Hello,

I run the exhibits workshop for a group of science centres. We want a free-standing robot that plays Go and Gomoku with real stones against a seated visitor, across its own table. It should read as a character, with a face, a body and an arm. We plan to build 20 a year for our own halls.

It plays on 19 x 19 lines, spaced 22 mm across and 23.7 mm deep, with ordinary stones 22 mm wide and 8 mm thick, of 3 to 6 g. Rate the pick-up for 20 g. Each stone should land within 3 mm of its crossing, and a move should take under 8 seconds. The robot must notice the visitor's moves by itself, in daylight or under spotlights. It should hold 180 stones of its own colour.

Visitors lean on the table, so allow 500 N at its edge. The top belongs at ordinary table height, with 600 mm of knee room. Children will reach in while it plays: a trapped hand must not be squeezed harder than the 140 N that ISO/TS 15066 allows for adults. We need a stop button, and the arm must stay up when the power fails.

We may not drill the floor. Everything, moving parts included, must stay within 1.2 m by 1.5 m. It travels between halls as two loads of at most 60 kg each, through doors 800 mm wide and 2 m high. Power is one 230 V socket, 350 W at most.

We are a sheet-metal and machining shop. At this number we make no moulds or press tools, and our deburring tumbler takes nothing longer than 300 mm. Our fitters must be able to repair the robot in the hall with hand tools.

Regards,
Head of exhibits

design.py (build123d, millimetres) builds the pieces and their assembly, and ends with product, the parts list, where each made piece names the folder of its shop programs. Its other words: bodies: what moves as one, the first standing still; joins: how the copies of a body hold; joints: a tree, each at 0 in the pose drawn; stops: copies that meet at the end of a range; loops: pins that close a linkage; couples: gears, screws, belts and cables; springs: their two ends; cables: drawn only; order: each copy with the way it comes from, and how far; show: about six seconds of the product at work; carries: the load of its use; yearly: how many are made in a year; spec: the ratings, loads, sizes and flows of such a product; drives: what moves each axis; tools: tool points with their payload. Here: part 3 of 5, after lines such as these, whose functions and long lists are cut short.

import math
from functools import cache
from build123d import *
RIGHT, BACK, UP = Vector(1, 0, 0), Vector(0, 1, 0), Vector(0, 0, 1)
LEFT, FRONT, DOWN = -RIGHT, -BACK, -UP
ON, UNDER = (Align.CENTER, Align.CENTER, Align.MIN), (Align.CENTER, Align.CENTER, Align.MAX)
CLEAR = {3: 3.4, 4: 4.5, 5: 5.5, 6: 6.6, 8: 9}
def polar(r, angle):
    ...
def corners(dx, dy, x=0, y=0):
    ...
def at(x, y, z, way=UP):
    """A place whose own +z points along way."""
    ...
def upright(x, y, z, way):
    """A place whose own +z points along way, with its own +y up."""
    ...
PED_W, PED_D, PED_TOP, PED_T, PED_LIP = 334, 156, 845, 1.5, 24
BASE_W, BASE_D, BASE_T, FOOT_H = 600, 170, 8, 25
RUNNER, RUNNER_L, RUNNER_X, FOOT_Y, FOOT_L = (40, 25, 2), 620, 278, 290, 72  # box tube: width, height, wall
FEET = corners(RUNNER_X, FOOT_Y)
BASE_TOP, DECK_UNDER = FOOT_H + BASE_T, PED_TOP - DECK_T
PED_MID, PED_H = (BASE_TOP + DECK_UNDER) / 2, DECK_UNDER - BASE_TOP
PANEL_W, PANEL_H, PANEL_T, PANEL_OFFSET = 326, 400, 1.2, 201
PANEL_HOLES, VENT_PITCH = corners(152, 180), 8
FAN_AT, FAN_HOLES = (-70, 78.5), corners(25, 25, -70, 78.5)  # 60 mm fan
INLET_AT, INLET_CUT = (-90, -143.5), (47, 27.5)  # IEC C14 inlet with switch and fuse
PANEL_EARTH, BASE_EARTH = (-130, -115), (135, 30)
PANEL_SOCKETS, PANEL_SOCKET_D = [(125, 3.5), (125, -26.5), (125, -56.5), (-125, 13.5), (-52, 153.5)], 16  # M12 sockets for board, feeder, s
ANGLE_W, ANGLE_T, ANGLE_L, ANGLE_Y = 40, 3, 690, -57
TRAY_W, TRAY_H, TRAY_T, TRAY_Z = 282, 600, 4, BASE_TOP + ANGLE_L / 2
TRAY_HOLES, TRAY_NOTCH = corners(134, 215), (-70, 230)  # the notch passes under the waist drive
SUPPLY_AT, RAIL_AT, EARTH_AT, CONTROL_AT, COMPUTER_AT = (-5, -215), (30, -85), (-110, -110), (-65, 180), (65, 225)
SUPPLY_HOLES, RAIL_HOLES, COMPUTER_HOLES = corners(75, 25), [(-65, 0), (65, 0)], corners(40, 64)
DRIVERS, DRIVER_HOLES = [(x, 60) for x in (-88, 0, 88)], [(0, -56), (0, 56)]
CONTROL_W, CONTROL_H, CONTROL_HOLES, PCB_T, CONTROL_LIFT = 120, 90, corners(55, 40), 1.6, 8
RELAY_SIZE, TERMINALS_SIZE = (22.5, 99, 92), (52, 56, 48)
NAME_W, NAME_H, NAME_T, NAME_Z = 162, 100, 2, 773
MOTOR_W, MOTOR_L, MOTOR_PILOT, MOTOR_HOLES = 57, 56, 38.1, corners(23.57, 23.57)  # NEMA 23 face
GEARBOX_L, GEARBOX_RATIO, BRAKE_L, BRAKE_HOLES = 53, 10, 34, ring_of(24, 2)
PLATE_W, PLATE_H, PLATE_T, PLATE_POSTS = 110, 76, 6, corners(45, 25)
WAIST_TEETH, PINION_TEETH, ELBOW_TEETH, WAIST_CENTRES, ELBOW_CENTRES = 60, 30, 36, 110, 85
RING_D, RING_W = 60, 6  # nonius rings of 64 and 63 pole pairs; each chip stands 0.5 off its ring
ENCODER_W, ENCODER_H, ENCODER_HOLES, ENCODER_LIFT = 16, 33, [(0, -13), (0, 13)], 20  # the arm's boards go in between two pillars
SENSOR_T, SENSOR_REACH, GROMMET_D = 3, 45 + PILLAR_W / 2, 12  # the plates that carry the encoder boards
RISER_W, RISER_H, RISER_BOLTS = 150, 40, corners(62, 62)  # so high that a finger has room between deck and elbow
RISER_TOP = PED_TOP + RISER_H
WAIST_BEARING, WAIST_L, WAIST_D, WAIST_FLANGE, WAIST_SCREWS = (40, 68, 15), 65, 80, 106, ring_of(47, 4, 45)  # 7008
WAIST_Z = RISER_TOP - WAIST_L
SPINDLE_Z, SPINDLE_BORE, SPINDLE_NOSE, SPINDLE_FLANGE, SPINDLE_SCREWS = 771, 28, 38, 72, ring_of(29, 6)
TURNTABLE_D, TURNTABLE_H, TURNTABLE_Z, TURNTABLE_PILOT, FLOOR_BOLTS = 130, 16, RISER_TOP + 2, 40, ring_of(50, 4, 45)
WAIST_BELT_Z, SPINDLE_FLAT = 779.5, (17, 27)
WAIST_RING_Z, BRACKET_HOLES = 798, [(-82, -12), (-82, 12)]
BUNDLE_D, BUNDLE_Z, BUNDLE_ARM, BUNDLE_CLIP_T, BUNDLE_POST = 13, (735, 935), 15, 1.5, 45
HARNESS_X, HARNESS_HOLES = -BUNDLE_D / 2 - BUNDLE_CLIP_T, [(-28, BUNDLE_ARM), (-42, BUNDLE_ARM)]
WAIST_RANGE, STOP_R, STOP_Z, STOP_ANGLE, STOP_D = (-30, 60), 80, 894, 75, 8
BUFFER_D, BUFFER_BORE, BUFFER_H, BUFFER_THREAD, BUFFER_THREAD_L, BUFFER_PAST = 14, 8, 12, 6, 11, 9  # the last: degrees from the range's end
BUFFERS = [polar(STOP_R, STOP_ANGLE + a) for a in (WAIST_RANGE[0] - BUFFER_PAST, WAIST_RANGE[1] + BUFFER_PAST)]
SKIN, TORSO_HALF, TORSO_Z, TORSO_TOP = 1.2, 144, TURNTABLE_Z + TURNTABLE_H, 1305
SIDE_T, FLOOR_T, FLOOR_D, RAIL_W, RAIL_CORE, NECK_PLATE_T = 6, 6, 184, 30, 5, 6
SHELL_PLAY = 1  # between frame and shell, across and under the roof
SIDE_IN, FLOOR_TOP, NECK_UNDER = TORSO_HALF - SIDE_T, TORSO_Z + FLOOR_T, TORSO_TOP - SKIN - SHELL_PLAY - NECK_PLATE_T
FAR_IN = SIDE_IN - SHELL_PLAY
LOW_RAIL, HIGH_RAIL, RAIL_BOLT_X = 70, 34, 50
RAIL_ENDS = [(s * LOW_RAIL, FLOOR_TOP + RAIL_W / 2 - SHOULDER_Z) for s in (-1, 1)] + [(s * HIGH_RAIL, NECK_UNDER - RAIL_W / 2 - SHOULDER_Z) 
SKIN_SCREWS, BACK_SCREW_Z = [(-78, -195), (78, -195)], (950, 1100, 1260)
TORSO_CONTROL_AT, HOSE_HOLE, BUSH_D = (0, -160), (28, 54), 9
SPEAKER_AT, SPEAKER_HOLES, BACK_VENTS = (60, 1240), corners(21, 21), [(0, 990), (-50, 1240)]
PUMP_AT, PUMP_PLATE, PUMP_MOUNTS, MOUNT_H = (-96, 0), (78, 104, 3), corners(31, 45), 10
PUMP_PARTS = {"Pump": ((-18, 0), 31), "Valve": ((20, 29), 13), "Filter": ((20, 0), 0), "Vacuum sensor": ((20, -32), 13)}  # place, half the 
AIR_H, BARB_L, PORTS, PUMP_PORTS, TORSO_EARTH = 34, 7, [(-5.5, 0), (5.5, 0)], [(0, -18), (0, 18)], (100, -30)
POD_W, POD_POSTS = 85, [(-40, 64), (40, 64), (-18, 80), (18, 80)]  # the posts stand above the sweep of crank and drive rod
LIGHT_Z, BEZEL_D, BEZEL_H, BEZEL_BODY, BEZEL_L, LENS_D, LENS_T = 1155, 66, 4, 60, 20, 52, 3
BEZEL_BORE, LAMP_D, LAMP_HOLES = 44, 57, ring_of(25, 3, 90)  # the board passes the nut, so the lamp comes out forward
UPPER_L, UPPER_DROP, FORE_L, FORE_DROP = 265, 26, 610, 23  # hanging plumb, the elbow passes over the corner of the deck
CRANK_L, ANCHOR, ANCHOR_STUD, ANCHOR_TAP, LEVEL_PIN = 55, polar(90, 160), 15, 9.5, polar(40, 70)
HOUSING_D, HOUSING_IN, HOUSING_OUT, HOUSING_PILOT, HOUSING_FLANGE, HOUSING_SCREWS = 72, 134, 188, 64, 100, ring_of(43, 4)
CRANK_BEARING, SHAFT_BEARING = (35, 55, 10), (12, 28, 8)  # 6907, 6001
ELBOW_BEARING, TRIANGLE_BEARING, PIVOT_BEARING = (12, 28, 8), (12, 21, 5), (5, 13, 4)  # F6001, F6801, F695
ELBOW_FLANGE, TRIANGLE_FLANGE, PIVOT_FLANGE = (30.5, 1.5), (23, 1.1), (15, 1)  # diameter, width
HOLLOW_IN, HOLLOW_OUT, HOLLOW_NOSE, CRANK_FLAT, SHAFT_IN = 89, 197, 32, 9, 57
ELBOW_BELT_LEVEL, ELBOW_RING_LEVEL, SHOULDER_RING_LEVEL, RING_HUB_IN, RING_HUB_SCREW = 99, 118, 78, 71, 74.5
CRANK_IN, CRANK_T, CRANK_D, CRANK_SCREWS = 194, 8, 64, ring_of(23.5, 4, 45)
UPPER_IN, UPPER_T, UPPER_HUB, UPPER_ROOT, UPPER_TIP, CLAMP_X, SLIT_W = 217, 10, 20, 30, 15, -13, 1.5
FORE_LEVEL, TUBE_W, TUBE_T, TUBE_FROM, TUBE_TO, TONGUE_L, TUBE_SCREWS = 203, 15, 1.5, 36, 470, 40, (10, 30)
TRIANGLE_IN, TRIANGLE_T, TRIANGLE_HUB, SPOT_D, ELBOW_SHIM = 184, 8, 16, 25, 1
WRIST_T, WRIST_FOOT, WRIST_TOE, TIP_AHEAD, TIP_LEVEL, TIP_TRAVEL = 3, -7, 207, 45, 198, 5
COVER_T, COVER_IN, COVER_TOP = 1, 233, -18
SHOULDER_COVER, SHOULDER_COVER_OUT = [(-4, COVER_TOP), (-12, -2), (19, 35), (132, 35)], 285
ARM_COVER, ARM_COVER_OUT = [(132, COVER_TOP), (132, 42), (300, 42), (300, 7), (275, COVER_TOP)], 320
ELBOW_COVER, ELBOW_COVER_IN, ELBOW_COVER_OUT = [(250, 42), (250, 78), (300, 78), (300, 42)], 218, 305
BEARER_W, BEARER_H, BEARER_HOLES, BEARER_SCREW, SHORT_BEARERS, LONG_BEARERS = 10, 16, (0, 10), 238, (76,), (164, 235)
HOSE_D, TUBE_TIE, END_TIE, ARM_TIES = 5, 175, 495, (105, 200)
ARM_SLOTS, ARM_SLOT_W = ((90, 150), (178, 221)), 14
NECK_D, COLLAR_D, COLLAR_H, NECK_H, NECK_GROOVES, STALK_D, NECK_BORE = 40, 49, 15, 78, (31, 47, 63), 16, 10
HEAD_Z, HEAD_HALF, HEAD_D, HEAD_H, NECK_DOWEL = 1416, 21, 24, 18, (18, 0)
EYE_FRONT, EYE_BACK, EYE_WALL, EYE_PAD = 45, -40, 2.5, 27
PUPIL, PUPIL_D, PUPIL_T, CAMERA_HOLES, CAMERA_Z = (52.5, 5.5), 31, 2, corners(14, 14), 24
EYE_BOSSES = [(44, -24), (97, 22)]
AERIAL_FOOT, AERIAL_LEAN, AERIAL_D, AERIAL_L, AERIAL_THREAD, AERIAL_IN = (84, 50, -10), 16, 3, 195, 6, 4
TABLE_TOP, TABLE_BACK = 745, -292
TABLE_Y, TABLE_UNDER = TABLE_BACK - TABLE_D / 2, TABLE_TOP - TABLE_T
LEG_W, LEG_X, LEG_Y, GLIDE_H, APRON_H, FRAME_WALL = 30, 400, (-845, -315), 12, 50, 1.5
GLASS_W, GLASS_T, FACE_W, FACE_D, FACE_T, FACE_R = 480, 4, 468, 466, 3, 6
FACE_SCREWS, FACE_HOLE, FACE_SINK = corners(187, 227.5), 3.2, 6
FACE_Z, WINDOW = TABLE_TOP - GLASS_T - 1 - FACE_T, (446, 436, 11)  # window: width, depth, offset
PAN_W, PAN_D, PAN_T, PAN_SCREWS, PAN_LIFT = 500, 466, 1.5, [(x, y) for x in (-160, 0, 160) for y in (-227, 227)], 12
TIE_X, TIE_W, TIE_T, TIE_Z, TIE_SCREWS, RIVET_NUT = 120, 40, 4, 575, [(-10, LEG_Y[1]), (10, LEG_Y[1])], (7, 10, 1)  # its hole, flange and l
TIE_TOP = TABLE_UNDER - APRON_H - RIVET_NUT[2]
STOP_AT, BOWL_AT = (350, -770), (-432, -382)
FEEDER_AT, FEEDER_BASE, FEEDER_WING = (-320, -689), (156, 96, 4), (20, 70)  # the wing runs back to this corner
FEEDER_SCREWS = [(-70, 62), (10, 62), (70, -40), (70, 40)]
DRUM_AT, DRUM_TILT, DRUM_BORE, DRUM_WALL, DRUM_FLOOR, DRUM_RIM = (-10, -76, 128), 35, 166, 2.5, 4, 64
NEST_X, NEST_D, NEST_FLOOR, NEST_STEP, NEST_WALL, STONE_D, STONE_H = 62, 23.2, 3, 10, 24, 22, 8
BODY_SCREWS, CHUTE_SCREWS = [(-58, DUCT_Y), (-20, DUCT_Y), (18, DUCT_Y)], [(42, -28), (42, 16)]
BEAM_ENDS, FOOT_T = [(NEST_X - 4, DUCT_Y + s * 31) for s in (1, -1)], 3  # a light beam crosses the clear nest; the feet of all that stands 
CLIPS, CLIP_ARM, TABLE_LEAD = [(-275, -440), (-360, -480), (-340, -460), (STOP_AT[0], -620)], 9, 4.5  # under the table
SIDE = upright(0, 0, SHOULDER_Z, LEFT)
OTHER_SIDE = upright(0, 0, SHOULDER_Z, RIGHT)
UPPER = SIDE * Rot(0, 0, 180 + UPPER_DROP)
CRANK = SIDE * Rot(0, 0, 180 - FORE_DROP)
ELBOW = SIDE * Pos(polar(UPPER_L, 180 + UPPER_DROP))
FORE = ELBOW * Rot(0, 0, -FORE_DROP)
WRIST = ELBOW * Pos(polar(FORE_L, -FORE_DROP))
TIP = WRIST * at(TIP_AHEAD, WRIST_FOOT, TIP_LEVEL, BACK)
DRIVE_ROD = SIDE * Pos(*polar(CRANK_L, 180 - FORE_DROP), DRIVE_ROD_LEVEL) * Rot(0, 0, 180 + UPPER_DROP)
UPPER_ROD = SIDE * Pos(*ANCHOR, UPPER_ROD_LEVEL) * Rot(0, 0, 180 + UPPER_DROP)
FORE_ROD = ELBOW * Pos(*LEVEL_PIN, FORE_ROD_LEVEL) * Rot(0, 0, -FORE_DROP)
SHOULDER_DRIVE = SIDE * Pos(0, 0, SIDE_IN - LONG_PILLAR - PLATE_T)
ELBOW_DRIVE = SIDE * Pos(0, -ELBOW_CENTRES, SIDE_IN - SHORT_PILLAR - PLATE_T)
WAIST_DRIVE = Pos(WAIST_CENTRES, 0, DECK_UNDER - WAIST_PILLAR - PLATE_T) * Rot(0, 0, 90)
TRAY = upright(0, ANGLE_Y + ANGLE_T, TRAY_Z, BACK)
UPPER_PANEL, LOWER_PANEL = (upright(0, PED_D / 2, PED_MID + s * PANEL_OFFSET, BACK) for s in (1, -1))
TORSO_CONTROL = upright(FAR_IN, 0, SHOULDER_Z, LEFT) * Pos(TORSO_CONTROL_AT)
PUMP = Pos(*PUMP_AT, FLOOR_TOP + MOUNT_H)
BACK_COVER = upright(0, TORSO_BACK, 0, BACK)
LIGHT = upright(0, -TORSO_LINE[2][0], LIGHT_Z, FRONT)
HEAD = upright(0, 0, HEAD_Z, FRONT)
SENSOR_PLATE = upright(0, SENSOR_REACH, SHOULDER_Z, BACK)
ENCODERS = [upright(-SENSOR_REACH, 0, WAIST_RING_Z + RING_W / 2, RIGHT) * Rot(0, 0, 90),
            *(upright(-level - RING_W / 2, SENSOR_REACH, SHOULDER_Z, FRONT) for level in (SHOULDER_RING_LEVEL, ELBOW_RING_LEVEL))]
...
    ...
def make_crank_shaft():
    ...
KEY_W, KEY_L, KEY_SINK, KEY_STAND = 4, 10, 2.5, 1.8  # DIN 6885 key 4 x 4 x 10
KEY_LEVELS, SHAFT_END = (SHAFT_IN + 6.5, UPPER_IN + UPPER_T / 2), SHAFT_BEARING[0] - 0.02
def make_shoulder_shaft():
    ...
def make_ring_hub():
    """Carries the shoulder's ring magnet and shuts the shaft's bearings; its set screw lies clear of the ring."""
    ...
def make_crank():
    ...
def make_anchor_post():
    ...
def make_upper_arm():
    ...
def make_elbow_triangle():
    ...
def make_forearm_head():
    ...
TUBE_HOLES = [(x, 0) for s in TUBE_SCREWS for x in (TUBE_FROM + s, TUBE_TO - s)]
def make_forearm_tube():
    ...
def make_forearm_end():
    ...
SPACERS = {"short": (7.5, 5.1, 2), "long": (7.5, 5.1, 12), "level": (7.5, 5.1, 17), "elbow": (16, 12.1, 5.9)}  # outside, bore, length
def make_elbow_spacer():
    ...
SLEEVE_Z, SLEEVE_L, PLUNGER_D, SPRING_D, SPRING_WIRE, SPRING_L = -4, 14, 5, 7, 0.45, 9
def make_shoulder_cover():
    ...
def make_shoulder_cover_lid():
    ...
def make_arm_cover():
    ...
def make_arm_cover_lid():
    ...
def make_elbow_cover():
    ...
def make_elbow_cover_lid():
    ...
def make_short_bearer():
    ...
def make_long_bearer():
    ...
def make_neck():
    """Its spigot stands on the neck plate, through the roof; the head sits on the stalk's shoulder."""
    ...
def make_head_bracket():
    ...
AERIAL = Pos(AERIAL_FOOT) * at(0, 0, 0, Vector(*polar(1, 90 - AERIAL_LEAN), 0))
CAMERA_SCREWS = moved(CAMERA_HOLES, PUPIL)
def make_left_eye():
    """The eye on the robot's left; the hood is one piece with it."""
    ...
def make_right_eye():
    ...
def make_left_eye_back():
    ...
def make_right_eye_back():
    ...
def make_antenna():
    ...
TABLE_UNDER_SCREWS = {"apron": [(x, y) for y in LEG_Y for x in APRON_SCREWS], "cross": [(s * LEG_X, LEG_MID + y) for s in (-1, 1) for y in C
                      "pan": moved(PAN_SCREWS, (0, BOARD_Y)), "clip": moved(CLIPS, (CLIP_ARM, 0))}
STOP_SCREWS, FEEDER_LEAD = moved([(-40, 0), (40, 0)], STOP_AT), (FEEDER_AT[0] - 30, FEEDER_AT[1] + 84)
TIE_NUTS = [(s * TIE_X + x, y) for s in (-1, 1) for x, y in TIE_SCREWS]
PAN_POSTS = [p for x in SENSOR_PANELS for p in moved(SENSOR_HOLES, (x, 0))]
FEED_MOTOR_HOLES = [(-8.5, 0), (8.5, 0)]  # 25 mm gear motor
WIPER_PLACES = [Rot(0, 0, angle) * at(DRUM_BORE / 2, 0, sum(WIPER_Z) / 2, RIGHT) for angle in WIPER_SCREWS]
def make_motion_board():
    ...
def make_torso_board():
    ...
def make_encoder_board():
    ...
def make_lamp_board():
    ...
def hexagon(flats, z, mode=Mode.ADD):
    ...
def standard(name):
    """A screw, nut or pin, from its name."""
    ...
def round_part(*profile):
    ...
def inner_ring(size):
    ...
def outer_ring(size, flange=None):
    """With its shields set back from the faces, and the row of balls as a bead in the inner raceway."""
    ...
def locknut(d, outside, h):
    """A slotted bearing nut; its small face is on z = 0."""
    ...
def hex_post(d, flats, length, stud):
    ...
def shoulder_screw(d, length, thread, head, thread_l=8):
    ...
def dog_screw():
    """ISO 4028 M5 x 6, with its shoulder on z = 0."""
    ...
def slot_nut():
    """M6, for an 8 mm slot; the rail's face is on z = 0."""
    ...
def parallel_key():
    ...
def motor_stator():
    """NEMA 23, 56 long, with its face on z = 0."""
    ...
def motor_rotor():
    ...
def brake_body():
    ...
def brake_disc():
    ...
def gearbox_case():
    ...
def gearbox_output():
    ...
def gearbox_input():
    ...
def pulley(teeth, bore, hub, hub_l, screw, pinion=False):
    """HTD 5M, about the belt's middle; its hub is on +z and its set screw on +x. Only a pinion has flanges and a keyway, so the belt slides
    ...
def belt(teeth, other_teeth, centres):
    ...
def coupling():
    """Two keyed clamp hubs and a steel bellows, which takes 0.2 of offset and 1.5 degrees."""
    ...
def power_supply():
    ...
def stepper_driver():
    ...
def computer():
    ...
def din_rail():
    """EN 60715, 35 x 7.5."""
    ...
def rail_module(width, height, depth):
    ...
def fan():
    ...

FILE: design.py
def mains_inlet():
    w, h = INLET_CUT
    with BuildPart() as inlet:
        Box(w + 3, h + 3, 2.5, align=ON)
        Box(w - 0.2, h - 0.2, 28, align=UNDER)
        for s in (-1, 1):
            extrude(outline([(s * (w / 2 - 0.1), -PANEL_T), (s * (w / 2 + 0.4), -PANEL_T), (s * (w / 2 - 0.1), -6)], plane=Plane.XZ), 5, both=True)  # catches
        block((-22, 2), (-9, 9), (-14, 2.5), Mode.SUBTRACT)
        block((10, 20), (-8, 8), (2.5, 6))  # rocker
    return inlet.part


def speaker():
    with BuildPart() as unit:
        with BuildSketch():
            RectangleRounded(50, 50, 4)
        extrude(amount=-4)
        revolve(turned([(0, -4), (46, -4), (28, -12), (28, -20), (0, -20)]), Axis.Z)
        revolve(turned([(0, 0), (44, 0), (16, -8), (0, -6)]), Axis.Z, mode=Mode.SUBTRACT)
        drill(level(0), SPEAKER_HOLES, 3, 4)
    return unit.part


def air_unit(name, width, depth, ports):
    """A pump, valve or sensor on two feet, with hose barbs on top."""
    span = PUMP_PARTS[name][1]
    feet = [(0, s * span) if name == "Pump" else (s * span, 0) for s in (-1, 1)]
    with BuildPart() as unit:
        extrude(wrapped([(foot, 4) for foot in feet]), 2)
        with BuildSketch():
            RectangleRounded(width, depth, 3)
        extrude(amount=AIR_H)
        boss(ports, 3.8, (AIR_H, AIR_H + BARB_L))
        drill(level(2), feet, CLEAR[3], 2)
    return unit.part


def air_filter():
    with BuildPart() as bowl:
        revolve(turned([(0, -4), (3, -4), (3, 0), (17, 0), (17, AIR_H), (0, AIR_H)]), Axis.Z)
        boss(PORTS, 3.8, (AIR_H, AIR_H + BARB_L))
    return bowl.part


def camera():
    with BuildPart() as module:
        Box(34, 34, PCB_T, align=UNDER)
        Box(15, 15, 7, align=ON)
        boss([(0, 0)], 14, (7, 12))
        revolve(turned([(0, 12), (17, 12), (17, 16), (12, 16), (6, 17.5), (0, 18)]), Axis.Z)
        block((-3, 3), (-7, -4), (-6, -PCB_T))  # JST SH socket, four poles; its plug, 5 x 2.8, passes neck and lead bush
        drill(level(0), CAMERA_HOLES, 2.4, PCB_T)
    return module.part


def cable_tie(width, height):
    bar = [(-height / 2, -width / 2), (height / 2, -width / 2), (height / 2, width / 2), (-height / 2, width / 2)]
    with BuildPart() as tie:
        band = [(p, 0.8) for p in bar[:3]] + [((0, (width + HOSE_D) / 2), HOSE_D / 2 + 1), (bar[3], 0.8)]
        extrude(Plane.YZ * wrapped(band), 1.25, both=True)
        extrude(outline([*bar[:3], (HOSE_D / 2, width / 2 + HOSE_D - 0.6), (0, width / 2 + HOSE_D + 0.2), (-HOSE_D / 2, width / 2 + HOSE_D - 0.6), bar[3]], plane=Plane.YZ), 2, both=True, mode=Mode.SUBTRACT)
        block((-2, 2), (-2, 2), (width / 2 + HOSE_D + 0.5, width / 2 + HOSE_D + 4))
    return tie.part


def tube_plug(width, height, wall, plate, foot=0):
    """A ribbed plug for a box tube that stands on z = 0; a glide has a foot of that height."""
    with BuildPart() as plug:
        with BuildSketch():
            RectangleRounded(width, height, 2 * wall)
        extrude(amount=-plate)
        with BuildSketch():
            RectangleRounded(width - 2 * wall, height - 2 * wall, wall)
            RectangleRounded(width - 2 * wall - 4, height - 2 * wall - 4, wall, mode=Mode.SUBTRACT)
        extrude(amount=10)
        if foot:
            boss([(0, 0)], 10, (-foot, -plate))
            boss([(0, 0)], width, (-foot, 5 - foot))
    return plug.part


SOCKET_NOSE, SOCKET_BACK, PLUG_AXIS, PLUG_REACH = 14, 10, 24, 32


def panel_socket_body():
    """IEC 61076-2-101 M12, in a panel whose face is on z = 0."""
    with BuildPart() as body:
        hexagon(18, (0, 4))
        boss([(0, 0)], PANEL_SOCKET_D, (-SOCKET_BACK, 0))
        boss([(0, 0)], 12, (4, SOCKET_NOSE))
    return body.part


def lead_plug():
    """The angled M12 plug on that socket; its lead leaves along +x."""
    with BuildPart() as plug:
        revolve(turned([(12, 5), (14.5, 5), (14.5, 16), (12, 16), (12, PLUG_AXIS + 6), (0, PLUG_AXIS + 6), (0, SOCKET_NOSE), (12, SOCKET_NOSE)]), Axis.Z)
        with Locations(at(0, 0, PLUG_AXIS, RIGHT)):
            Cone(5.5, 4, PLUG_REACH, align=ON)
    return plug.part


def bundle_clip():
    """Round the leads along z; its tab lies on -x."""
    r = BUNDLE_D / 2
    with BuildPart() as clip:
        boss([(0, 0)], BUNDLE_D + 2 * BUNDLE_CLIP_T, (-6, 6))
        block((HARNESS_X, 2 * BUNDLE_CLIP_T + HARNESS_X), (0, BUNDLE_ARM + 6), (-6, 6))
        drill(level(6), [(0, 0)], BUNDLE_D)
        drill(at(0, BUNDLE_ARM, 0, RIGHT), [(0, 0)], CLEAR[4], 2 * r)
    return clip.part


def glass():
    """Shown."""
    with BuildPart() as pane:
        with BuildSketch():
            RectangleRounded(GLASS_W, GLASS_W, 6)
        extrude(amount=GLASS_T)
    return pane.part


def stop_station():
    with BuildPart() as box:
        extrude(wrapped([(p, 6) for p in moved(STOP_SCREWS, (-STOP_AT[0], -STOP_AT[1]))]), 3)
        with BuildSketch():
            RectangleRounded(66, 100, 6)
        extrude(amount=50)
        drill(level(50), [(0, 18)], 22.3, 14)
        boss([(0, -28)], 20, (50, 56))  # reset button
        boss([(0, 0)], 12, (0, 20), Mode.SUBTRACT)
        drill(level(3), moved(STOP_SCREWS, (-STOP_AT[0], -STOP_AT[1])), CLEAR[4], 3)
    return box.part


def feed_motor():
    with BuildPart() as motor:
        revolve(turned([(4.1, 2.5), (7, 2.5), (7, 0), (25, 0), (25, -21), (24.4, -21), (24.4, -52), (0, -52), (0, -10.1), (8.2, -10.1), (8.2, -7.9), (4.1, -7.9)]), Axis.Z)
        drill(level(0), FEED_MOTOR_HOLES, 3, 6)
    return motor.part


def feed_shaft():
    with BuildPart() as shaft:
        revolve(turned([(0, 12), (4, 12), (4, -8), (8, -8), (8, -10), (0, -10)]), Axis.Z)
        block((1.5, 3), (-2, 2), (DRUM_FLOOR + 0.3, 12), Mode.SUBTRACT)
    return shaft.part


def stone_sensor():
    with BuildPart() as sensor:
        block((-7, 7), (-14, 5), (0, FOOT_T))
        block((-7, 7), (-14, -5), (FOOT_T, 14))
        drill(level(FOOT_T), [(0, 0)], CLEAR[3], FOOT_T)
    return sensor.part


def stone():
    with BuildPart() as lens:
        with BuildSketch(Plane.XZ), Locations((0, STONE_H / 2)):
            Ellipse(STONE_D / 2, STONE_H / 2)
            split(bisect_by=Plane.YZ)
        revolve(axis=Axis.Z)
    return lens.part


def service_socket():
    """Shown."""
    with BuildPart() as socket:
        for z, w, d in ((-6, 6, 6), (2, 17, 11), (35, 17, 11)):
            with BuildSketch(level(z)):
                RectangleRounded(w, d, 2.5)
        loft(ruled=True)
        block((-6.3, 6.3), (-2.6, 2.6), (26, 35), Mode.SUBTRACT)
        block((-5.5, 5.5), (0, 1.8), (26, 34.5))
    return socket.part


def grommet(hole, bore, t):
    """In a plate whose face is on z = 0."""
    return round_part((bore, 1.2), (hole + 2, 1.2), (hole + 2, 0), (hole, 0), (hole, -t), (hole + 4, -t), (hole + 4, -t - 1.5), (bore, -t - 1.5))


def cable_clip():
    """Under a board whose face is on z = 0, round a lead along y."""
    r = TABLE_LEAD / 2 + 1
    with BuildPart() as clip:
        block((0, CLIP_ARM + 5), (-5, 5), (-2, 0))
        with BuildSketch(Plane.XZ), Locations((0, -r)):
            Circle(r - 0.1)
        extrude(amount=5, both=True)
        drill(upright(0, 5, -r, BACK), [(0, 0)], TABLE_LEAD)
        drill(level(0), [(CLIP_ARM, 0)], CLEAR[4])
    return clip.part


def rubber_mount():
    return round_part((0, -5), (3, -5), (3, 0), (10, 0), (10, MOUNT_H), (3, MOUNT_H), (3, 5), (0, 5))


def ring_magnet(bore):
    return round_part((bore + 0.05, 0), (RING_D, 0), (RING_D, RING_W), (bore + 0.05, RING_W))


# ================================================================ places
def on(frame, points, z=0, flip=False):
    """Places at points of a frame, z above it; flipped ones point the other way."""
    return [frame * Pos(x, y, z) * (FLIP if flip else Pos()) for x, y in points]


HERE = Pos()
ORIGIN = [(0, 0)]
ELBOW_PULLEY = CRANK * Pos(0, 0, ELBOW_BELT_LEVEL)
ELBOW_PINION = SIDE * Pos(0, -ELBOW_CENTRES, ELBOW_BELT_LEVEL) * Rot(0, 0, 180) * FLIP
WAIST_PULLEY = Pos(0, 0, WAIST_BELT_Z) * Rot(0, 0, 90)
WAIST_PINION = Pos(WAIST_CENTRES, 0, WAIST_BELT_Z) * Rot(0, 0, 90) * FLIP
GEARBOXES = [WAIST_DRIVE, SHOULDER_DRIVE, ELBOW_DRIVE]
OUTPUTS = [WAIST_DRIVE * Rot(0, 0, -90), SHOULDER_DRIVE * Rot(0, 0, 180 + UPPER_DROP), ELBOW_DRIVE * Rot(0, 0, 90)]
MOTORS = [p * Pos(0, 0, -GEARBOX_L) * Rot(0, 0, turn) for p, turn in zip(GEARBOXES, (90, -90, -90))]  # sockets to the rear
BRAKES = [p * Pos(0, 0, -MOTOR_L) for p in MOTORS]
SIDES = [SIDE * Pos(0, 0, TORSO_HALF), OTHER_SIDE * Pos(0, 0, TORSO_HALF)]
CONTROLLERS = [TRAY * Pos(*CONTROL_AT, TRAY_T), TORSO_CONTROL]
PUPILS = on(HEAD, [PUPIL, (-PUPIL[0], PUPIL[1])])
AERIALS = [HEAD * AERIAL, HEAD * Pos(-AERIAL_FOOT[0], *AERIAL_FOOT[1:]) * at(0, 0, 0, Vector(*polar(1, 90 + AERIAL_LEAN), 0))]
EYE_PIVOTS = [HEAD * at(0, 0, 0, way) for way in (RIGHT, LEFT)]
RODS = [(DRIVE_ROD, UPPER_L), (UPPER_ROD, UPPER_L), (FORE_ROD, FORE_L)]
# Pivots: the middle of the eye with +z toward the screw's head, its spacer, the pin's body, the eye's body.
PIVOTS = [(DRIVE_ROD, "short", "crank", "drive rod"), (DRIVE_ROD * Pos(UPPER_L, 0), "short", "forearm", "drive rod"),
          (UPPER_ROD, "short", "torso", "upper level rod"), (UPPER_ROD * Pos(UPPER_L, 0) * FLIP, "level", "triangle", "upper level rod"),
          (FORE_ROD * FLIP, "short", "triangle", "fore level rod"), (FORE_ROD * Pos(FORE_L, 0) * FLIP, "short", "wrist", "fore level rod"),
          (WRIST * Pos(0, 0, FORE_LEVEL), "long", "wrist", "forearm")]
PIVOT_HALF = PIVOT_BEARING[2]
PIVOT_BEARINGS = [p * side * Pos(0, 0, -PIVOT_HALF) for p, *_ in PIVOTS for side in (HERE, FLIP)]
# The elbow screw clamps one stack against the upper arm: shim, inner ring, spacer, inner ring, shim, and the triangle's two inner rings.
ELBOW_OUT = UPPER_IN - ELBOW_SHIM
ELBOW_IN = ELBOW_OUT - 2 * ELBOW_BEARING[2] - SPACERS["elbow"][2]
TRIANGLE_MID = ELBOW_IN - ELBOW_SHIM - TRIANGLE_BEARING[2]
ELBOW_BEARINGS = [ELBOW * Pos(0, 0, ELBOW_IN), ELBOW * Pos(0, 0, ELBOW_OUT) * FLIP]
TRIANGLE_BEARINGS = [ELBOW * Pos(0, 0, TRIANGLE_MID) * side * Pos(0, 0, -TRIANGLE_BEARING[2]) for side in (HERE, FLIP)]
WAIST_BEARINGS = [Pos(0, 0, z) for z in (WAIST_Z, RISER_TOP - WAIST_BEARING[2])]
CRANK_BEARINGS = [SIDE * Pos(0, 0, z) for z in (HOUSING_IN, HOUSING_OUT - CRANK_BEARING[2])]
SHAFT_BEARINGS = [SIDE * Pos(0, 0, z) for z in (HOLLOW_IN, HOLLOW_OUT - SHAFT_BEARING[2])]
BEARERS = [(x, SHOULDER_COVER[-1][1]) for x in SHORT_BEARERS] + [(x, ARM_COVER[1][1]) for x in LONG_BEARERS]
TRAY_TOP, PUMP_TOP = TRAY * Pos(0, 0, TRAY_T), PUMP * Pos(0, 0, PUMP_PLATE[2])
RELAY, TERMINALS = on(TRAY_TOP * Pos(RAIL_AT), [(35, 0), (-20, 0)])
TABLE = Pos(0, 0, TABLE_UNDER)
FEED_MOTOR = FEEDER * DRUM * Pos(0, 0, -DRUM_FLOOR)
BEAM = [FEEDER * Pos(end) * Rot(0, 0, turn) for end, turn in zip(BEAM_ENDS, (0, 180))]
RUNNERS = on(HERE, [(-RUNNER_X, 0), (RUNNER_X, 0)], BASE_TOP + RUNNER[1] / 2)
PLUGS = [UPPER_PANEL * Pos(x, y, PANEL_T) * Rot(0, 0, 0 if x > 0 else 180) for x, y in PANEL_SOCKETS]  # their leads point outward
# The upper arm's lower flange where the hose is tied to it: place and height.
ARM_FLANGES = [(UPPER * Pos(x, (ARM_SLOT_W + h) / 2, UPPER_IN + UPPER_T / 2) * FLIP, h)
               for x in ARM_TIES for h in [UPPER_HUB - (UPPER_HUB - UPPER_TIP) * (x - UPPER_ROOT) / (UPPER_L - UPPER_ROOT) - ARM_SLOT_W / 2]]
# Earth studs, each on bare metal: the place under its head, and the plate's thickness. The last is the torso's.
EARTHS = [(TRAY * Pos(EARTH_AT), TRAY_T), (Pos(*BASE_EARTH, FOOT_H), BASE_T), *((p * Pos(*PANEL_EARTH, PANEL_T) * FLIP, PANEL_T) for p in (LOWER_PANEL, UPPER_PANEL)),
          (Pos(*TORSO_EARTH, TORSO_Z), FLOOR_T)]
EARTH_L = 20
EARTH_PARTS = {"Earth stud": f"ISO7380 M4x{EARTH_L}", "Earth nut": "ISO4032 M4", "Earth locknut": "ISO10511 M4"}
SERVICE_SOCKET = at(258, 100, 705, (30, 0, -18))


def both_eyes(points):
    return [(s * x, y) for s in (1, -1) for x, y in points]


def set_screw(hub, seat, z, length):
    """On the +x side of a hub, with its tip on the shaft at radius seat."""
    return hub * at(seat + length, 0, z, RIGHT)

# Fasteners: size, body
FASTENERS = {
    "Foot nut": ("ISO4032 M10", "frame", on(HERE, FEET, BASE_TOP + RUNNER[1]) + on(HERE, FEET, BASE_TOP, True)),
    "Panel nut": ("CLINCH M4", "frame", on(upright(0, PED_D / 2, PED_MID, BACK), PANEL_NUTS, -PED_T, True)),
    "Tie nut": ("CLINCH M5", "frame", [at(s * TIE_X, PED_T - PED_D / 2, TIE_Z, BACK) for s in (-1, 1)]),
    "Panel screw": ("ISO7380 M4x8", "frame", on(UPPER_PANEL, PANEL_HOLES, PANEL_T) + on(LOWER_PANEL, PANEL_HOLES, PANEL_T)),
    "Socket nut": ("ISO4035 M16x1.5", "frame", on(UPPER_PANEL, PANEL_SOCKETS, 0, True)),
    "Fan screw": ("ISO7380 M4x8", "frame", on(UPPER_PANEL, FAN_HOLES, PANEL_T)),
    "Tray screw": ("ISO7380 M4x8", "frame", on(TRAY_TOP, TRAY_HOLES)),
    "Supply screw": ("ISO7380 M4x8", "frame", on(TRAY, moved(SUPPLY_HOLES, SUPPLY_AT), 0, True)),
    "Driver screw": ("ISO7380 M4x8", "frame", on(TRAY_TOP, [p for d in DRIVERS for p in moved(DRIVER_HOLES, d)], 4)),
    "Computer screw": ("ISO7380 M4x6", "frame", on(TRAY_TOP, moved(COMPUTER_HOLES, COMPUTER_AT), 2)),
    "DIN rail screw": ("ISO7380 M4x6", "frame", on(TRAY_TOP, moved(RAIL_HOLES, RAIL_AT), 1)),
    "Controller screw": ("ISO7045 M3x6", "frame", on(CONTROLLERS[0], CONTROL_HOLES, CONTROL_LIFT + PCB_T)),
    "Riser bolt": ("ISO4762 M8x16", "frame", on(HERE, RISER_BOLTS, DECK_UNDER, True)),
    "Waist housing screw": ("ISO4762 M5x20", "frame", on(HERE, WAIST_SCREWS, PED_TOP - 8, True)),
    "Deck screw": ("ISO10642 M5x16", "frame", on(HERE, WAIST_POSTS, PED_TOP)),
    "Waist plate screw": ("ISO4762 M5x16", "frame", on(WAIST_DRIVE, PLATE_POSTS, 0, True)),
    "Waist gearbox screw": ("ISO4762 M4x14", "frame", on(WAIST_DRIVE, MOTOR_HOLES, PLATE_T)),
    "Waist motor screw": ("ISO4762 M4x12", "frame", on(MOTORS[0], MOTOR_HOLES, -5, True)),
    "Waist brake screw": ("ISO4762 M3x40", "frame", on(BRAKES[0], BRAKE_HOLES, -BRAKE_L, True)),
    "Waist pinion screw": ("ISO4026 M5x8", "waist gear", [set_screw(WAIST_PINION, 7, 12.5, 8)]),
    "Waist pulley screw": ("ISO4026 M6x10", "torso", [set_screw(WAIST_PULLEY, SPINDLE_NOSE / 2 - 1, 13.5, 10)]),
    "Bracket screw": ("ISO4762 M4x8", "frame", on(HERE, BRACKET_HOLES, DECK_UNDER - SENSOR_T, True)),
    "Waist encoder screw": ("ISO7045 M3x6", "frame", on(ENCODERS[0], ENCODER_HOLES, ENCODER_LIFT + PCB_T)),
    "Lower clip screw": ("ISO7380 M4x8", "frame", [at(HARNESS_X + 2 * BUNDLE_CLIP_T, BUNDLE_ARM, BUNDLE_Z[0], RIGHT)]),
    "Upper clip screw": ("ISO7380 M4x8", "torso", [at(HARNESS_X + 2 * BUNDLE_CLIP_T, BUNDLE_ARM, BUNDLE_Z[1], RIGHT)]),
    "Harness screw": ("ISO4762 M4x8", "torso", on(HERE, HARNESS_HOLES, FLOOR_TOP + SENSOR_T)),
    "Spindle screw": ("ISO10642 M5x16", "torso", on(HERE, SPINDLE_SCREWS, TORSO_Z)),
    "Stop pin": (f"ISO2338 {STOP_D}x40", "torso", [STOP_PIN * Pos(0, 0, -15)]),
    "Floor bolt": ("ISO4762 M6x20", "torso", on(HERE, FLOOR_BOLTS, FLOOR_TOP)),
    "Low rail bolt": ("ISO10642 M6x14", "torso", on(HERE, corners(RAIL_BOLT_X, LOW_RAIL), TORSO_Z, True)),
    "High rail bolt": ("ISO10642 M6x14", "torso", on(HERE, corners(RAIL_BOLT_X, HIGH_RAIL), NECK_UNDER + NECK_PLATE_T)),
    "Rail screw": ("ISO10642 M6x20", "torso", on(SIDES[0], RAIL_ENDS) + on(SIDES[1], RAIL_ENDS, -SHELL_PLAY)),
    "Pillar screw": ("ISO10642 M5x16", "torso", on(SIDES[0], SHOULDER_POSTS)),
    "Gearbox plate screw": ("ISO10642 M5x16", "torso", on(SHOULDER_DRIVE, PLATE_POSTS, 0, True)),
    "Drive plate screw": ("ISO4762 M5x16", "torso", on(ELBOW_DRIVE, PLATE_POSTS, 0, True)),
    "Gearbox screw": ("ISO4762 M4x14", "torso", [p for g in GEARBOXES[1:] for p in on(g, MOTOR_HOLES, PLATE_T)]),
    "Motor screw": ("ISO4762 M4x12", "torso", [p for m in MOTORS[1:] for p in on(m, MOTOR_HOLES, -5, True)]),
    "Brake screw": ("ISO4762 M3x40", "torso", [p for b in BRAKES[1:] for p in on(b, BRAKE_HOLES, -BRAKE_L, True)]),
    "Elbow pinion screw": ("ISO4026 M5x8", "elbow gear", [set_screw(ELBOW_PINION, 7, 14, 8)]),
    "Elbow pulley screw": ("ISO4026 M5x8", "crank", [set_screw(ELBOW_PULLEY, HOLLOW_NOSE / 2 - 1, 13.75, 8)]),
    "Ring hub screw": ("ISO4026 M4x8", "upper arm", [UPPER * at(0, SHAFT_END / 2 + 8, RING_HUB_SCREW, BACK)]),
    "Housing screw": ("ISO4762 M5x14", "torso", on(SIDES[0], HOUSING_SCREWS, 8)),
    "Sensor plate screw": ("ISO4762 M4x12", "torso", on(SENSOR_PLATE, [(SENSOR_LEVEL, y) for _, y in PLATE_POSTS[:2]], SENSOR_T)),
    "Encoder screw": ("ISO7045 M3x6", "torso", [p for e in ENCODERS[1:] for p in on(e, ENCODER_HOLES, ENCODER_LIFT + PCB_T)]),
    "Torso controller screw": ("ISO7045 M3x6", "torso", on(TORSO_CONTROL, CONTROL_HOLES, CONTROL_LIFT + PCB_T)),
    "Pump plate screw": ("ISO7045 M3x6", "torso", on(PUMP_TOP, PUMP_MOUNTS)),
    "Pump screw": ("ISO7045 M3x5", "torso", on(PUMP_TOP, PUMP_SCREWS, 2)),
    "Lamp screw": ("ISO7045 M3x8", "torso", on(LIGHT, LAMP_HOLES, -BEZEL_L - PCB_T, True)),
    "Skin screw": ("ISO7380 M4x6", "torso", [p for side in SIDES for p in on(side, SKIN_SCREWS, SKIN)]),
    "Pod screw": ("ISO7380 M4x8", "torso", [p for side in SIDES for p in on(side, POD_POSTS, 2 * SKIN + POD_W)]),
    "Back screw": ("ISO7380 M3x8", "torso", on(BACK_COVER, BACK_SCREWS, SKIN)),
    "Speaker screw": ("ISO7380 M3x6", "torso", on(BACK_COVER, moved(SPEAKER_HOLES, SPEAKER_AT), SKIN)),
    "Neck pin": ("ISO2338 4x12", "torso", on(HERE, [NECK_DOWEL], NECK_UNDER)),
    "Neck nut": ("ISO4035 M16x1.5", "torso", on(HERE, ORIGIN, NECK_UNDER, True)),
    "Eye nut": ("ISO4035 M10x1", "torso", [p * Pos(0, 0, EYE_PAD) for p in EYE_PIVOTS]),
    "Camera screw": ("TAPPING 2.2x6.5", "torso", on(HEAD, both_eyes(CAMERA_SCREWS), CAMERA_Z - PCB_T, True)),
    "Eye screw": ("TAPPING 2.9x9.5", "torso", on(HEAD, both_eyes(EYE_BOSSES), EYE_BACK - 3, True)),
    "Antenna insert": ("INSERT M3x6", "torso", [p * Pos(0, 0, -MOUNT_H) for p in AERIALS]),
    "Anchor nut": ("ISO7040 M6", "torso", on(SIDE, [ANCHOR], SIDE_IN, True)),
    "Crank screw": ("ISO10642 M4x12", "crank", on(CRANK, CRANK_SCREWS, CRANK_IN + CRANK_T)),
    "Clamp screw": ("ISO4762 M5x35", "upper arm", [UPPER * at(CLAMP_X, UPPER_HUB, UPPER_IN + UPPER_T / 2, BACK)]),
    "Bearer screw": ("ISO4762 M4x25", "upper arm", on(UPPER, [(x, y) for x, _ in BEARERS for y in BEARER_HOLES], UPPER_IN + UPPER_T + BEARER_H)),
    "Cover screw": ("ISO4762 M3x6", "upper arm", [UPPER * at(x, y, BEARER_SCREW, way) for x, under in BEARERS for y, way in ((under, BACK), (COVER_TOP, FRONT))]),
    "Tube screw": ("ISO7380 M3x10", "forearm", on(FORE, TUBE_HOLES, FORE_LEVEL + TUBE_W / 2)),
    "Wrist nut": ("ISO10511 M4", "wrist", [p * Pos(0, 0, -PIVOT_HALF - SPACERS[kind][2] - WRIST_T) * FLIP for p, kind, body, _ in PIVOTS if body == "wrist"]),
    "Sleeve nut": ("ISO4035 M8x1", "wrist", [TIP * FLIP, TIP * Pos(0, 0, WRIST_T)]),
    "Plunger clip": ("DIN6799 4", "plunger", [TIP * Pos(0, 0, SLEEVE_Z + SLEEVE_L)]),
    "Apron screw": ("TAPPING 4.2x16", "frame", on(TABLE, TABLE_UNDER_SCREWS["apron"] + TABLE_UNDER_SCREWS["cross"], -FRAME_WALL, True)),
    "Pan screw": ("TAPPING 4.2x13", "frame", on(TABLE, TABLE_UNDER_SCREWS["pan"], -PAN_T, True)),
    "Tie screw": ("ISO4762 M5x14", "frame", on(HERE, TIE_NUTS, TIE_TOP - TIE_T, True)),
    "Clip screw": ("TAPPING 4.2x13", "frame", on(TABLE, TABLE_UNDER_SCREWS["clip"], -2, True)),
    "Tie bolt": ("ISO4762 M5x10", "frame", [at(s * TIE_X, -PED_D / 2 - TIE_T, TIE_Z, FRONT) for s in (-1, 1)]),
    "Pan post": (f"STANDOFF M3x{PAN_LIFT}", "frame", on(BOARD, PAN_POSTS, TABLE_UNDER - PAN_T)),
    "Sensor panel screw": ("ISO7045 M3x6", "frame", on(BOARD, PAN_POSTS, TABLE_UNDER - PAN_T + PAN_LIFT + PCB_T)),
    "Face screw": ("WOOD 3x12", "frame", on(BOARD, FACE_SCREWS, FACE_Z + FACE_T)),
    "Table screw": ("TAPPING 4.2x16", "frame", on(HERE, STOP_SCREWS, TABLE_TOP + 3) + on(FEEDER, FEEDER_SCREWS)),
    "Feeder screw": ("ISO7045 M3x6", "frame", on(FEEDER, CHUTE_SCREWS + BEAM_ENDS, FOOT_T)),
    "Feeder insert": ("INSERT M3x6", "frame", on(FEEDER, BODY_SCREWS, 0, True)),
    "Feeder body screw": ("ISO10642 M3x10", "frame", on(FEEDER, BODY_SCREWS, -FEEDER_BASE[2], True)),
    "Wiper screw": ("TAPPING 2.9x9.5", "frame", [FEEDER * DRUM * place * Pos(0, 0, DRUM_WALL) for place in WIPER_PLACES]),
    "Feed motor screw": ("ISO10642 M3x8", "frame", on(FEED_MOTOR, FEED_MOTOR_HOLES, DRUM_FLOOR)),
}


def fasteners(name):
    size, _, places = FASTENERS[name]
    return [place * standard(size) for place in places]


def every(places, piece):
    return [place * piece for place in places]


def pivots(kind, z):
    return [p * Pos(0, 0, z) for p, spacer_kind, *_ in PIVOTS if spacer_kind == kind]


if __name__ == "__main__":
    assembly = Compound(children=[
        Pos(0, 0, FOOT_H) * make_base_plate(),  # Base plate-1
        *every(RUNNERS, make_runner()),  # Runner
        *every([p * upright(0, s * RUNNER_L / 2, 0, FRONT * s) for p in RUNNERS for s in (-1, 1)], tube_plug(*RUNNER, 3)),  # Runner cap
        *every(on(HERE, FEET), round_part((0, 0), (40, 0), (40, 6), (18, 12), (10, 12), (10, FOOT_L), (0, FOOT_L))),  # Foot
        Pos(0, 0, PED_MID) * make_cabinet(),  # Cabinet-1
        *every([Pos(s * (PED_T - PED_W / 2), ANGLE_Y, TRAY_Z) * Rot(0, 90 - 90 * s, 0) for s in (1, -1)], make_upright()),  # Upright
        Pos(0, 0, DECK_UNDER) * make_deck(),  # Deck-1
        upright(0, -PED_D / 2, NAME_Z, FRONT) * make_nameplate(),  # Nameplate-1
        UPPER_PANEL * make_upper_panel(),  # Upper panel-1
        LOWER_PANEL * make_lower_panel(),  # Lower panel-1
        *every(PLUGS, panel_socket_body()),  # Panel socket
        *every(PLUGS, lead_plug()),  # Lead plug
        UPPER_PANEL * Pos(FAN_AT) * fan(),  # Fan-1
        LOWER_PANEL * Pos(*INLET_AT, PANEL_T) * mains_inlet(),  # Mains inlet-1
        SERVICE_SOCKET * service_socket(),  # Service socket-1
        TRAY * make_tray(),  # Tray-1
        TRAY_TOP * Pos(SUPPLY_AT) * power_supply(),  # Power supply-1
        *every(on(TRAY_TOP, DRIVERS), stepper_driver()),  # Stepper driver
        TRAY_TOP * Pos(COMPUTER_AT) * computer(),  # Computer-1
        TRAY_TOP * Pos(RAIL_AT) * din_rail(),  # DIN rail-1
        RELAY * rail_module(*RELAY_SIZE),  # Safety relay-1
        TERMINALS * rail_module(*TERMINALS_SIZE),  # Terminal block-1
        *every([p for c in CONTROLLERS for p in on(c, CONTROL_HOLES)], hex_post(3, 5.5, CONTROL_LIFT, 5)),  # Controller post
        CONTROLLERS[0] * Pos(0, 0, CONTROL_LIFT) * make_motion_board(),  # Motion board-1
        CONTROLLERS[1] * Pos(0, 0, CONTROL_LIFT) * make_torso_board(),  # Torso board-1
        Pos(0, 0, PED_TOP) * make_riser(),  # Riser-1
        *every(on(HERE, BUFFERS, RISER_TOP), round_part((BUFFER_BORE, 0), (BUFFER_D, 0), (BUFFER_D, BUFFER_H), (BUFFER_BORE, BUFFER_H))),  # Buffer
        *every(on(HERE, BUFFERS, RISER_TOP + BUFFER_H), shoulder_screw(BUFFER_BORE, BUFFER_H, BUFFER_THREAD, 13, BUFFER_THREAD_L)),  # Buffer screw
        Pos(0, 0, WAIST_Z) * make_waist_housing(),  # Waist housing-1
        *every(WAIST_BEARINGS, outer_ring(WAIST_BEARING)),  # Waist bearing outer
        *every(WAIST_BEARINGS, inner_ring(WAIST_BEARING)),  # Waist bearing inner
        Pos(0, 0, SPINDLE_Z) * make_waist_spindle(),  # Waist spindle-1
        Pos(0, 0, WAIST_Z) * FLIP * locknut(WAIST_BEARING[0], 58, 11),  # Waist locknut-1
        Pos(0, 0, TURNTABLE_Z) * make_turntable(),  # Turntable-1
        Pos(0, 0, WAIST_RING_Z) * ring_magnet(SPINDLE_NOSE),  # Waist magnet-1
        WAIST_PULLEY * pulley(WAIST_TEETH, SPINDLE_NOSE, 56, 10, 6),  # Waist pulley-1
        WAIST_PINION * pulley(PINION_TEETH, 14, 30, 6, 5, True),  # Waist pinion-1
        Pos(0, 0, WAIST_BELT_Z) * belt(WAIST_TEETH, PINION_TEETH, WAIST_CENTRES),  # Waist belt-1
        *every([WAIST_DRIVE, ELBOW_DRIVE], make_drive_plate()),  # Drive plate
        SHOULDER_DRIVE * make_gearbox_plate(),  # Gearbox plate-1
        *every(on(WAIST_DRIVE, PLATE_POSTS, PLATE_T), make_waist_pillar()),  # Waist pillar
        *every(on(SHOULDER_DRIVE, PLATE_POSTS, PLATE_T), make_long_pillar()),  # Long pillar
        *every(on(ELBOW_DRIVE, PLATE_POSTS, PLATE_T), make_short_pillar()),  # Short pillar
        *every(MOTORS, motor_stator()),  # Motor stator
        *every(MOTORS, motor_rotor()),  # Motor rotor
        Pos(0, 0, DECK_UNDER) * make_sensor_bracket(),  # Sensor bracket-1
        at(-SENSOR_REACH, BUNDLE_ARM, BUNDLE_Z[0], RIGHT) * hex_post(4, 7, BUNDLE_POST, 6),  # Clip post-1
        Pos(0, 0, FLOOR_TOP) * make_harness_bracket(),  # Harness bracket-1
        *every([Pos(0, 0, z) for z in BUNDLE_Z], bundle_clip()),  # Bundle clip
        *every([p for e in ENCODERS for p in on(e, ENCODER_HOLES)], hex_post(3, 5.5, ENCODER_LIFT, 5)),  # Encoder post
        *every([e * Pos(0, 0, ENCODER_LIFT) for e in ENCODERS], make_encoder_board()),  # Encoder board
        *every(ENCODERS, grommet(GROMMET_D, 6, SENSOR_T)),  # Grommet
        Pos(0, 0, TORSO_Z) * make_torso_floor(),  # Torso floor-1
        *every(on(SIDE, RAIL_ENDS), make_rail()),  # Rail
        *every(on(HERE, corners(RAIL_BOLT_X, LOW_RAIL), FLOOR_TOP) + on(HERE, corners(RAIL_BOLT_X, HIGH_RAIL), NECK_UNDER, True), slot_nut()),  # Slot nut
        SIDE * Pos(0, 0, SIDE_IN) * make_shoulder_plate(),  # Shoulder plate-1
        SIDES[0] * Pos(HOSE_HOLE) * grommet(BUSH_D, 6, SIDE_T),  # Hose bush-1
        SIDE * Pos(0, 0, -FAR_IN - SIDE_T) * make_side_plate(),  # Side plate-1
        SIDE * Pos(0, 0, -TORSO_HALF) * make_packer(),  # Packer-1
        Pos(0, 0, NECK_UNDER) * make_neck_plate(),  # Neck plate-1
        *every(GEARBOXES, gearbox_case()),  # Gearbox case
        *every(OUTPUTS, gearbox_output()),  # Gearbox output
        *every([m * Pos(0, 0, GEARBOX_L) for m in MOTORS], gearbox_input()),  # Gearbox input
        *every(BRAKES, brake_body()),  # Brake body
        *every(BRAKES, brake_disc()),  # Brake disc
        UPPER * coupling(),  # Coupling-1
        ELBOW_PINION * pulley(ELBOW_TEETH, 14, 30, 9, 5, True),  # Elbow pinion-1
        ELBOW_PULLEY * pulley(ELBOW_TEETH, HOLLOW_NOSE, 46, 10.5, 5),  # Elbow pulley-1
        SIDE * Pos(0, 0, ELBOW_BELT_LEVEL) * Rot(0, 0, -90) * belt(ELBOW_TEETH, ELBOW_TEETH, ELBOW_CENTRES),  # Elbow belt-1
        SENSOR_PLATE * make_sensor_plate(),  # Sensor plate-1
        *every(on(HERE, moved(PUMP_MOUNTS, PUMP_AT), FLOOR_TOP), rubber_mount()),  # Pump mount
        PUMP * make_pump_plate(),  # Pump plate-1
        PUMP_TOP * Pos(PUMP_PARTS["Pump"][0]) * air_unit("Pump", 30, 52, PUMP_PORTS),  # Pump-1
        PUMP_TOP * Pos(PUMP_PARTS["Valve"][0]) * air_unit("Valve", 18, 18, PORTS),  # Valve-1
        PUMP_TOP * Pos(PUMP_PARTS["Vacuum sensor"][0]) * air_unit("Vacuum sensor", 18, 14, PORTS),  # Vacuum sensor-1
        PUMP_TOP * Pos(PUMP_PARTS["Filter"][0]) * air_filter(),  # Filter-1
        SIDE * make_torso_front(),  # Torso front-1
        SIDES[0] * make_shoulder_wall(),  # Shoulder wall-1
        SIDE * Pos(0, 0, -TORSO_HALF - SKIN) * make_torso_wall(),  # Torso wall-1
        BACK_COVER * make_torso_back(),  # Torso back-1
        BACK_COVER * Pos(SPEAKER_AT) * speaker(),  # Speaker-1
        *every([p for side in SIDES for p in on(side, POD_POSTS, SKIN)], hex_post(4, 7, POD_W, 7)),  # Pod post
        *every([SIDES[1] * Pos(0, 0, SKIN) * Rot(0, 0, a) for a in (0, 180)], make_pod_wall()),  # Pod wall
        SIDES[1] * Pos(0, 0, SKIN + POD_W) * make_pod_end(),  # Pod end-1
        SIDES[0] * Pos(0, 0, SKIN) * make_hood_wall(),  # Hood wall-1
        SIDES[0] * Pos(0, 0, SKIN + POD_W) * make_hood_end(),  # Hood end-1
        LIGHT * make_bezel(),  # Bezel-1
        LIGHT * Pos(0, 0, -SKIN) * FLIP * make_bezel_nut(),  # Bezel nut-1
        LIGHT * Pos(0, 0, BEZEL_H - LENS_T - 0.5) * make_diffuser(),  # Diffuser-1
        LIGHT * Pos(0, 0, -BEZEL_L - PCB_T) * make_lamp_board(),  # Lamp board-1
        Pos(0, 0, TORSO_TOP) * make_neck(),  # Neck-1
        Pos(0, 0, HEAD_Z + HEAD_H / 2) * round_part((0, -4), (NECK_BORE - 0.5, -4), (NECK_BORE + 0.6, -2.5), (NECK_BORE + 0.6, 0), (13, 0), (12, 0.8), (0, 0.8)),  # Neck plug-1
        Pos(0, 0, HEAD_Z) * make_head_bracket(),  # Head bracket-1
        at(0, STALK_D / 2 - 0.02, HEAD_Z, BACK) * dog_screw(),  # Head screw-1
        *every(EYE_PIVOTS, round_part((7, 9), (10, 9), (10, 34), (7, 34))),  # Eye pivot
        *every(EYE_PIVOTS, round_part((6, 8.5), (7, 8.5), (7, 34), (9, 34), (9, 35), (6, 35))),  # Lead bush
        HEAD * make_left_eye(),  # Left eye-1
        HEAD * make_right_eye(),  # Right eye-1
        HEAD * make_left_eye_back(),  # Left eye back-1
        HEAD * make_right_eye_back(),  # Right eye back-1
        *every([p * Pos(0, 0, EYE_FRONT - PUPIL_T) for p in PUPILS], round_part((0, 0), (PUPIL_D, 0), (PUPIL_D, PUPIL_T), (0, PUPIL_T))),  # Eye window
        *every([p * Pos(0, 0, CAMERA_Z) for p in PUPILS], camera()),  # Camera
        *every([p * Pos(0, 0, -MOUNT_H) for p in AERIALS], rubber_mount()),  # Antenna mount
        *every([p * Pos(0, 0, -AERIAL_IN) for p in AERIALS], make_antenna()),  # Antenna
        SIDE * make_shoulder_housing(),  # Shoulder housing-1
        *every(CRANK_BEARINGS, outer_ring(CRANK_BEARING)),  # Crank bearing outer
        *every(CRANK_BEARINGS, inner_ring(CRANK_BEARING)),  # Crank bearing inner
        CRANK * make_crank_shaft(),  # Crank shaft-1
        SIDE * Pos(0, 0, HOUSING_IN) * FLIP * locknut(CRANK_BEARING[0], 52, 9),  # Crank locknut-1
        *every(SHAFT_BEARINGS, outer_ring(SHAFT_BEARING)),  # Shaft bearing outer

        *every(SHAFT_BEARINGS, inner_ring(SHAFT_BEARING)),  # Shaft bearing inner
        UPPER * make_shoulder_shaft(),  # Shoulder shaft-1
        *every([UPPER * Plane((SHAFT_BEARING[0] / 2 - KEY_SINK, 0, z), x_dir=UP, z_dir=RIGHT).location for z in KEY_LEVELS], parallel_key()),  # Key
        UPPER * Pos(0, 0, RING_HUB_IN) * make_ring_hub(),  # Ring hub-1
        *every([SIDE * Pos(0, 0, z) for z in (SHOULDER_RING_LEVEL, ELBOW_RING_LEVEL)], ring_magnet(HOLLOW_NOSE)),  # Arm magnet
        CRANK * Pos(0, 0, CRANK_IN) * make_crank(),  # Crank-1
        SIDES[0] * Pos(ANCHOR) * make_anchor_post(),  # Anchor post-1
        UPPER * Pos(0, 0, UPPER_IN) * make_upper_arm(),  # Upper arm-1
        *every(on(UPPER, [(x, 0) for x in SHORT_BEARERS], UPPER_IN + UPPER_T), make_short_bearer()),  # Short bearer
        *every(on(UPPER, [(x, 0) for x in LONG_BEARERS], UPPER_IN + UPPER_T), make_long_bearer()),  # Long bearer
        UPPER * Pos(0, 0, COVER_IN) * make_shoulder_cover(),  # Shoulder cover-1
        UPPER * Pos(0, 0, COVER_IN) * make_shoulder_cover_lid(),  # Shoulder cover lid-1
        UPPER * Pos(0, 0, COVER_IN) * make_arm_cover(),  # Arm cover-1
        UPPER * Pos(0, 0, COVER_IN) * make_arm_cover_lid(),  # Arm cover lid-1
        UPPER * Pos(0, 0, ELBOW_COVER_IN) * make_elbow_cover(),  # Elbow cover-1
        UPPER * Pos(0, 0, ELBOW_COVER_OUT - COVER_T) * make_elbow_cover_lid(),  # Elbow cover lid-1
        ELBOW * Pos(0, 0, TRIANGLE_MID - TRIANGLE_BEARING[2]) * FLIP * shoulder_screw(12, 35, 10, 18),  # Elbow screw-1
        *every(ELBOW_BEARINGS, outer_ring(ELBOW_BEARING, ELBOW_FLANGE)),  # Elbow bearing outer
        *every(ELBOW_BEARINGS, inner_ring(ELBOW_BEARING)),  # Elbow bearing inner
        *every(TRIANGLE_BEARINGS, outer_ring(TRIANGLE_BEARING, TRIANGLE_FLANGE)),  # Triangle bearing outer
        *every(TRIANGLE_BEARINGS, inner_ring(TRIANGLE_BEARING)),  # Triangle bearing inner
        ELBOW * Pos(0, 0, ELBOW_IN + ELBOW_BEARING[2]) * make_elbow_spacer(),  # Elbow spacer-1
        *every([ELBOW * Pos(0, 0, z) for z in (ELBOW_IN - ELBOW_SHIM, ELBOW_OUT)], round_part((12.1, 0), (18, 0), (18, ELBOW_SHIM), (12.1, ELBOW_SHIM))),  # Triangle spacer
        ELBOW * Pos(0, 0, TRIANGLE_IN) * make_elbow_triangle(),  # Elbow triangle-1
        FORE * Pos(0, 0, FORE_LEVEL) * make_forearm_head(),  # Forearm head-1
        FORE * Pos(0, 0, FORE_LEVEL) * make_forearm_tube(),  # Forearm tube-1
        FORE * Pos(0, 0, FORE_LEVEL) * make_forearm_end(),  # Forearm end-1
        ARM_FLANGES[0][0] * cable_tie(UPPER_T, ARM_FLANGES[0][1]),  # Shoulder hose tie-1
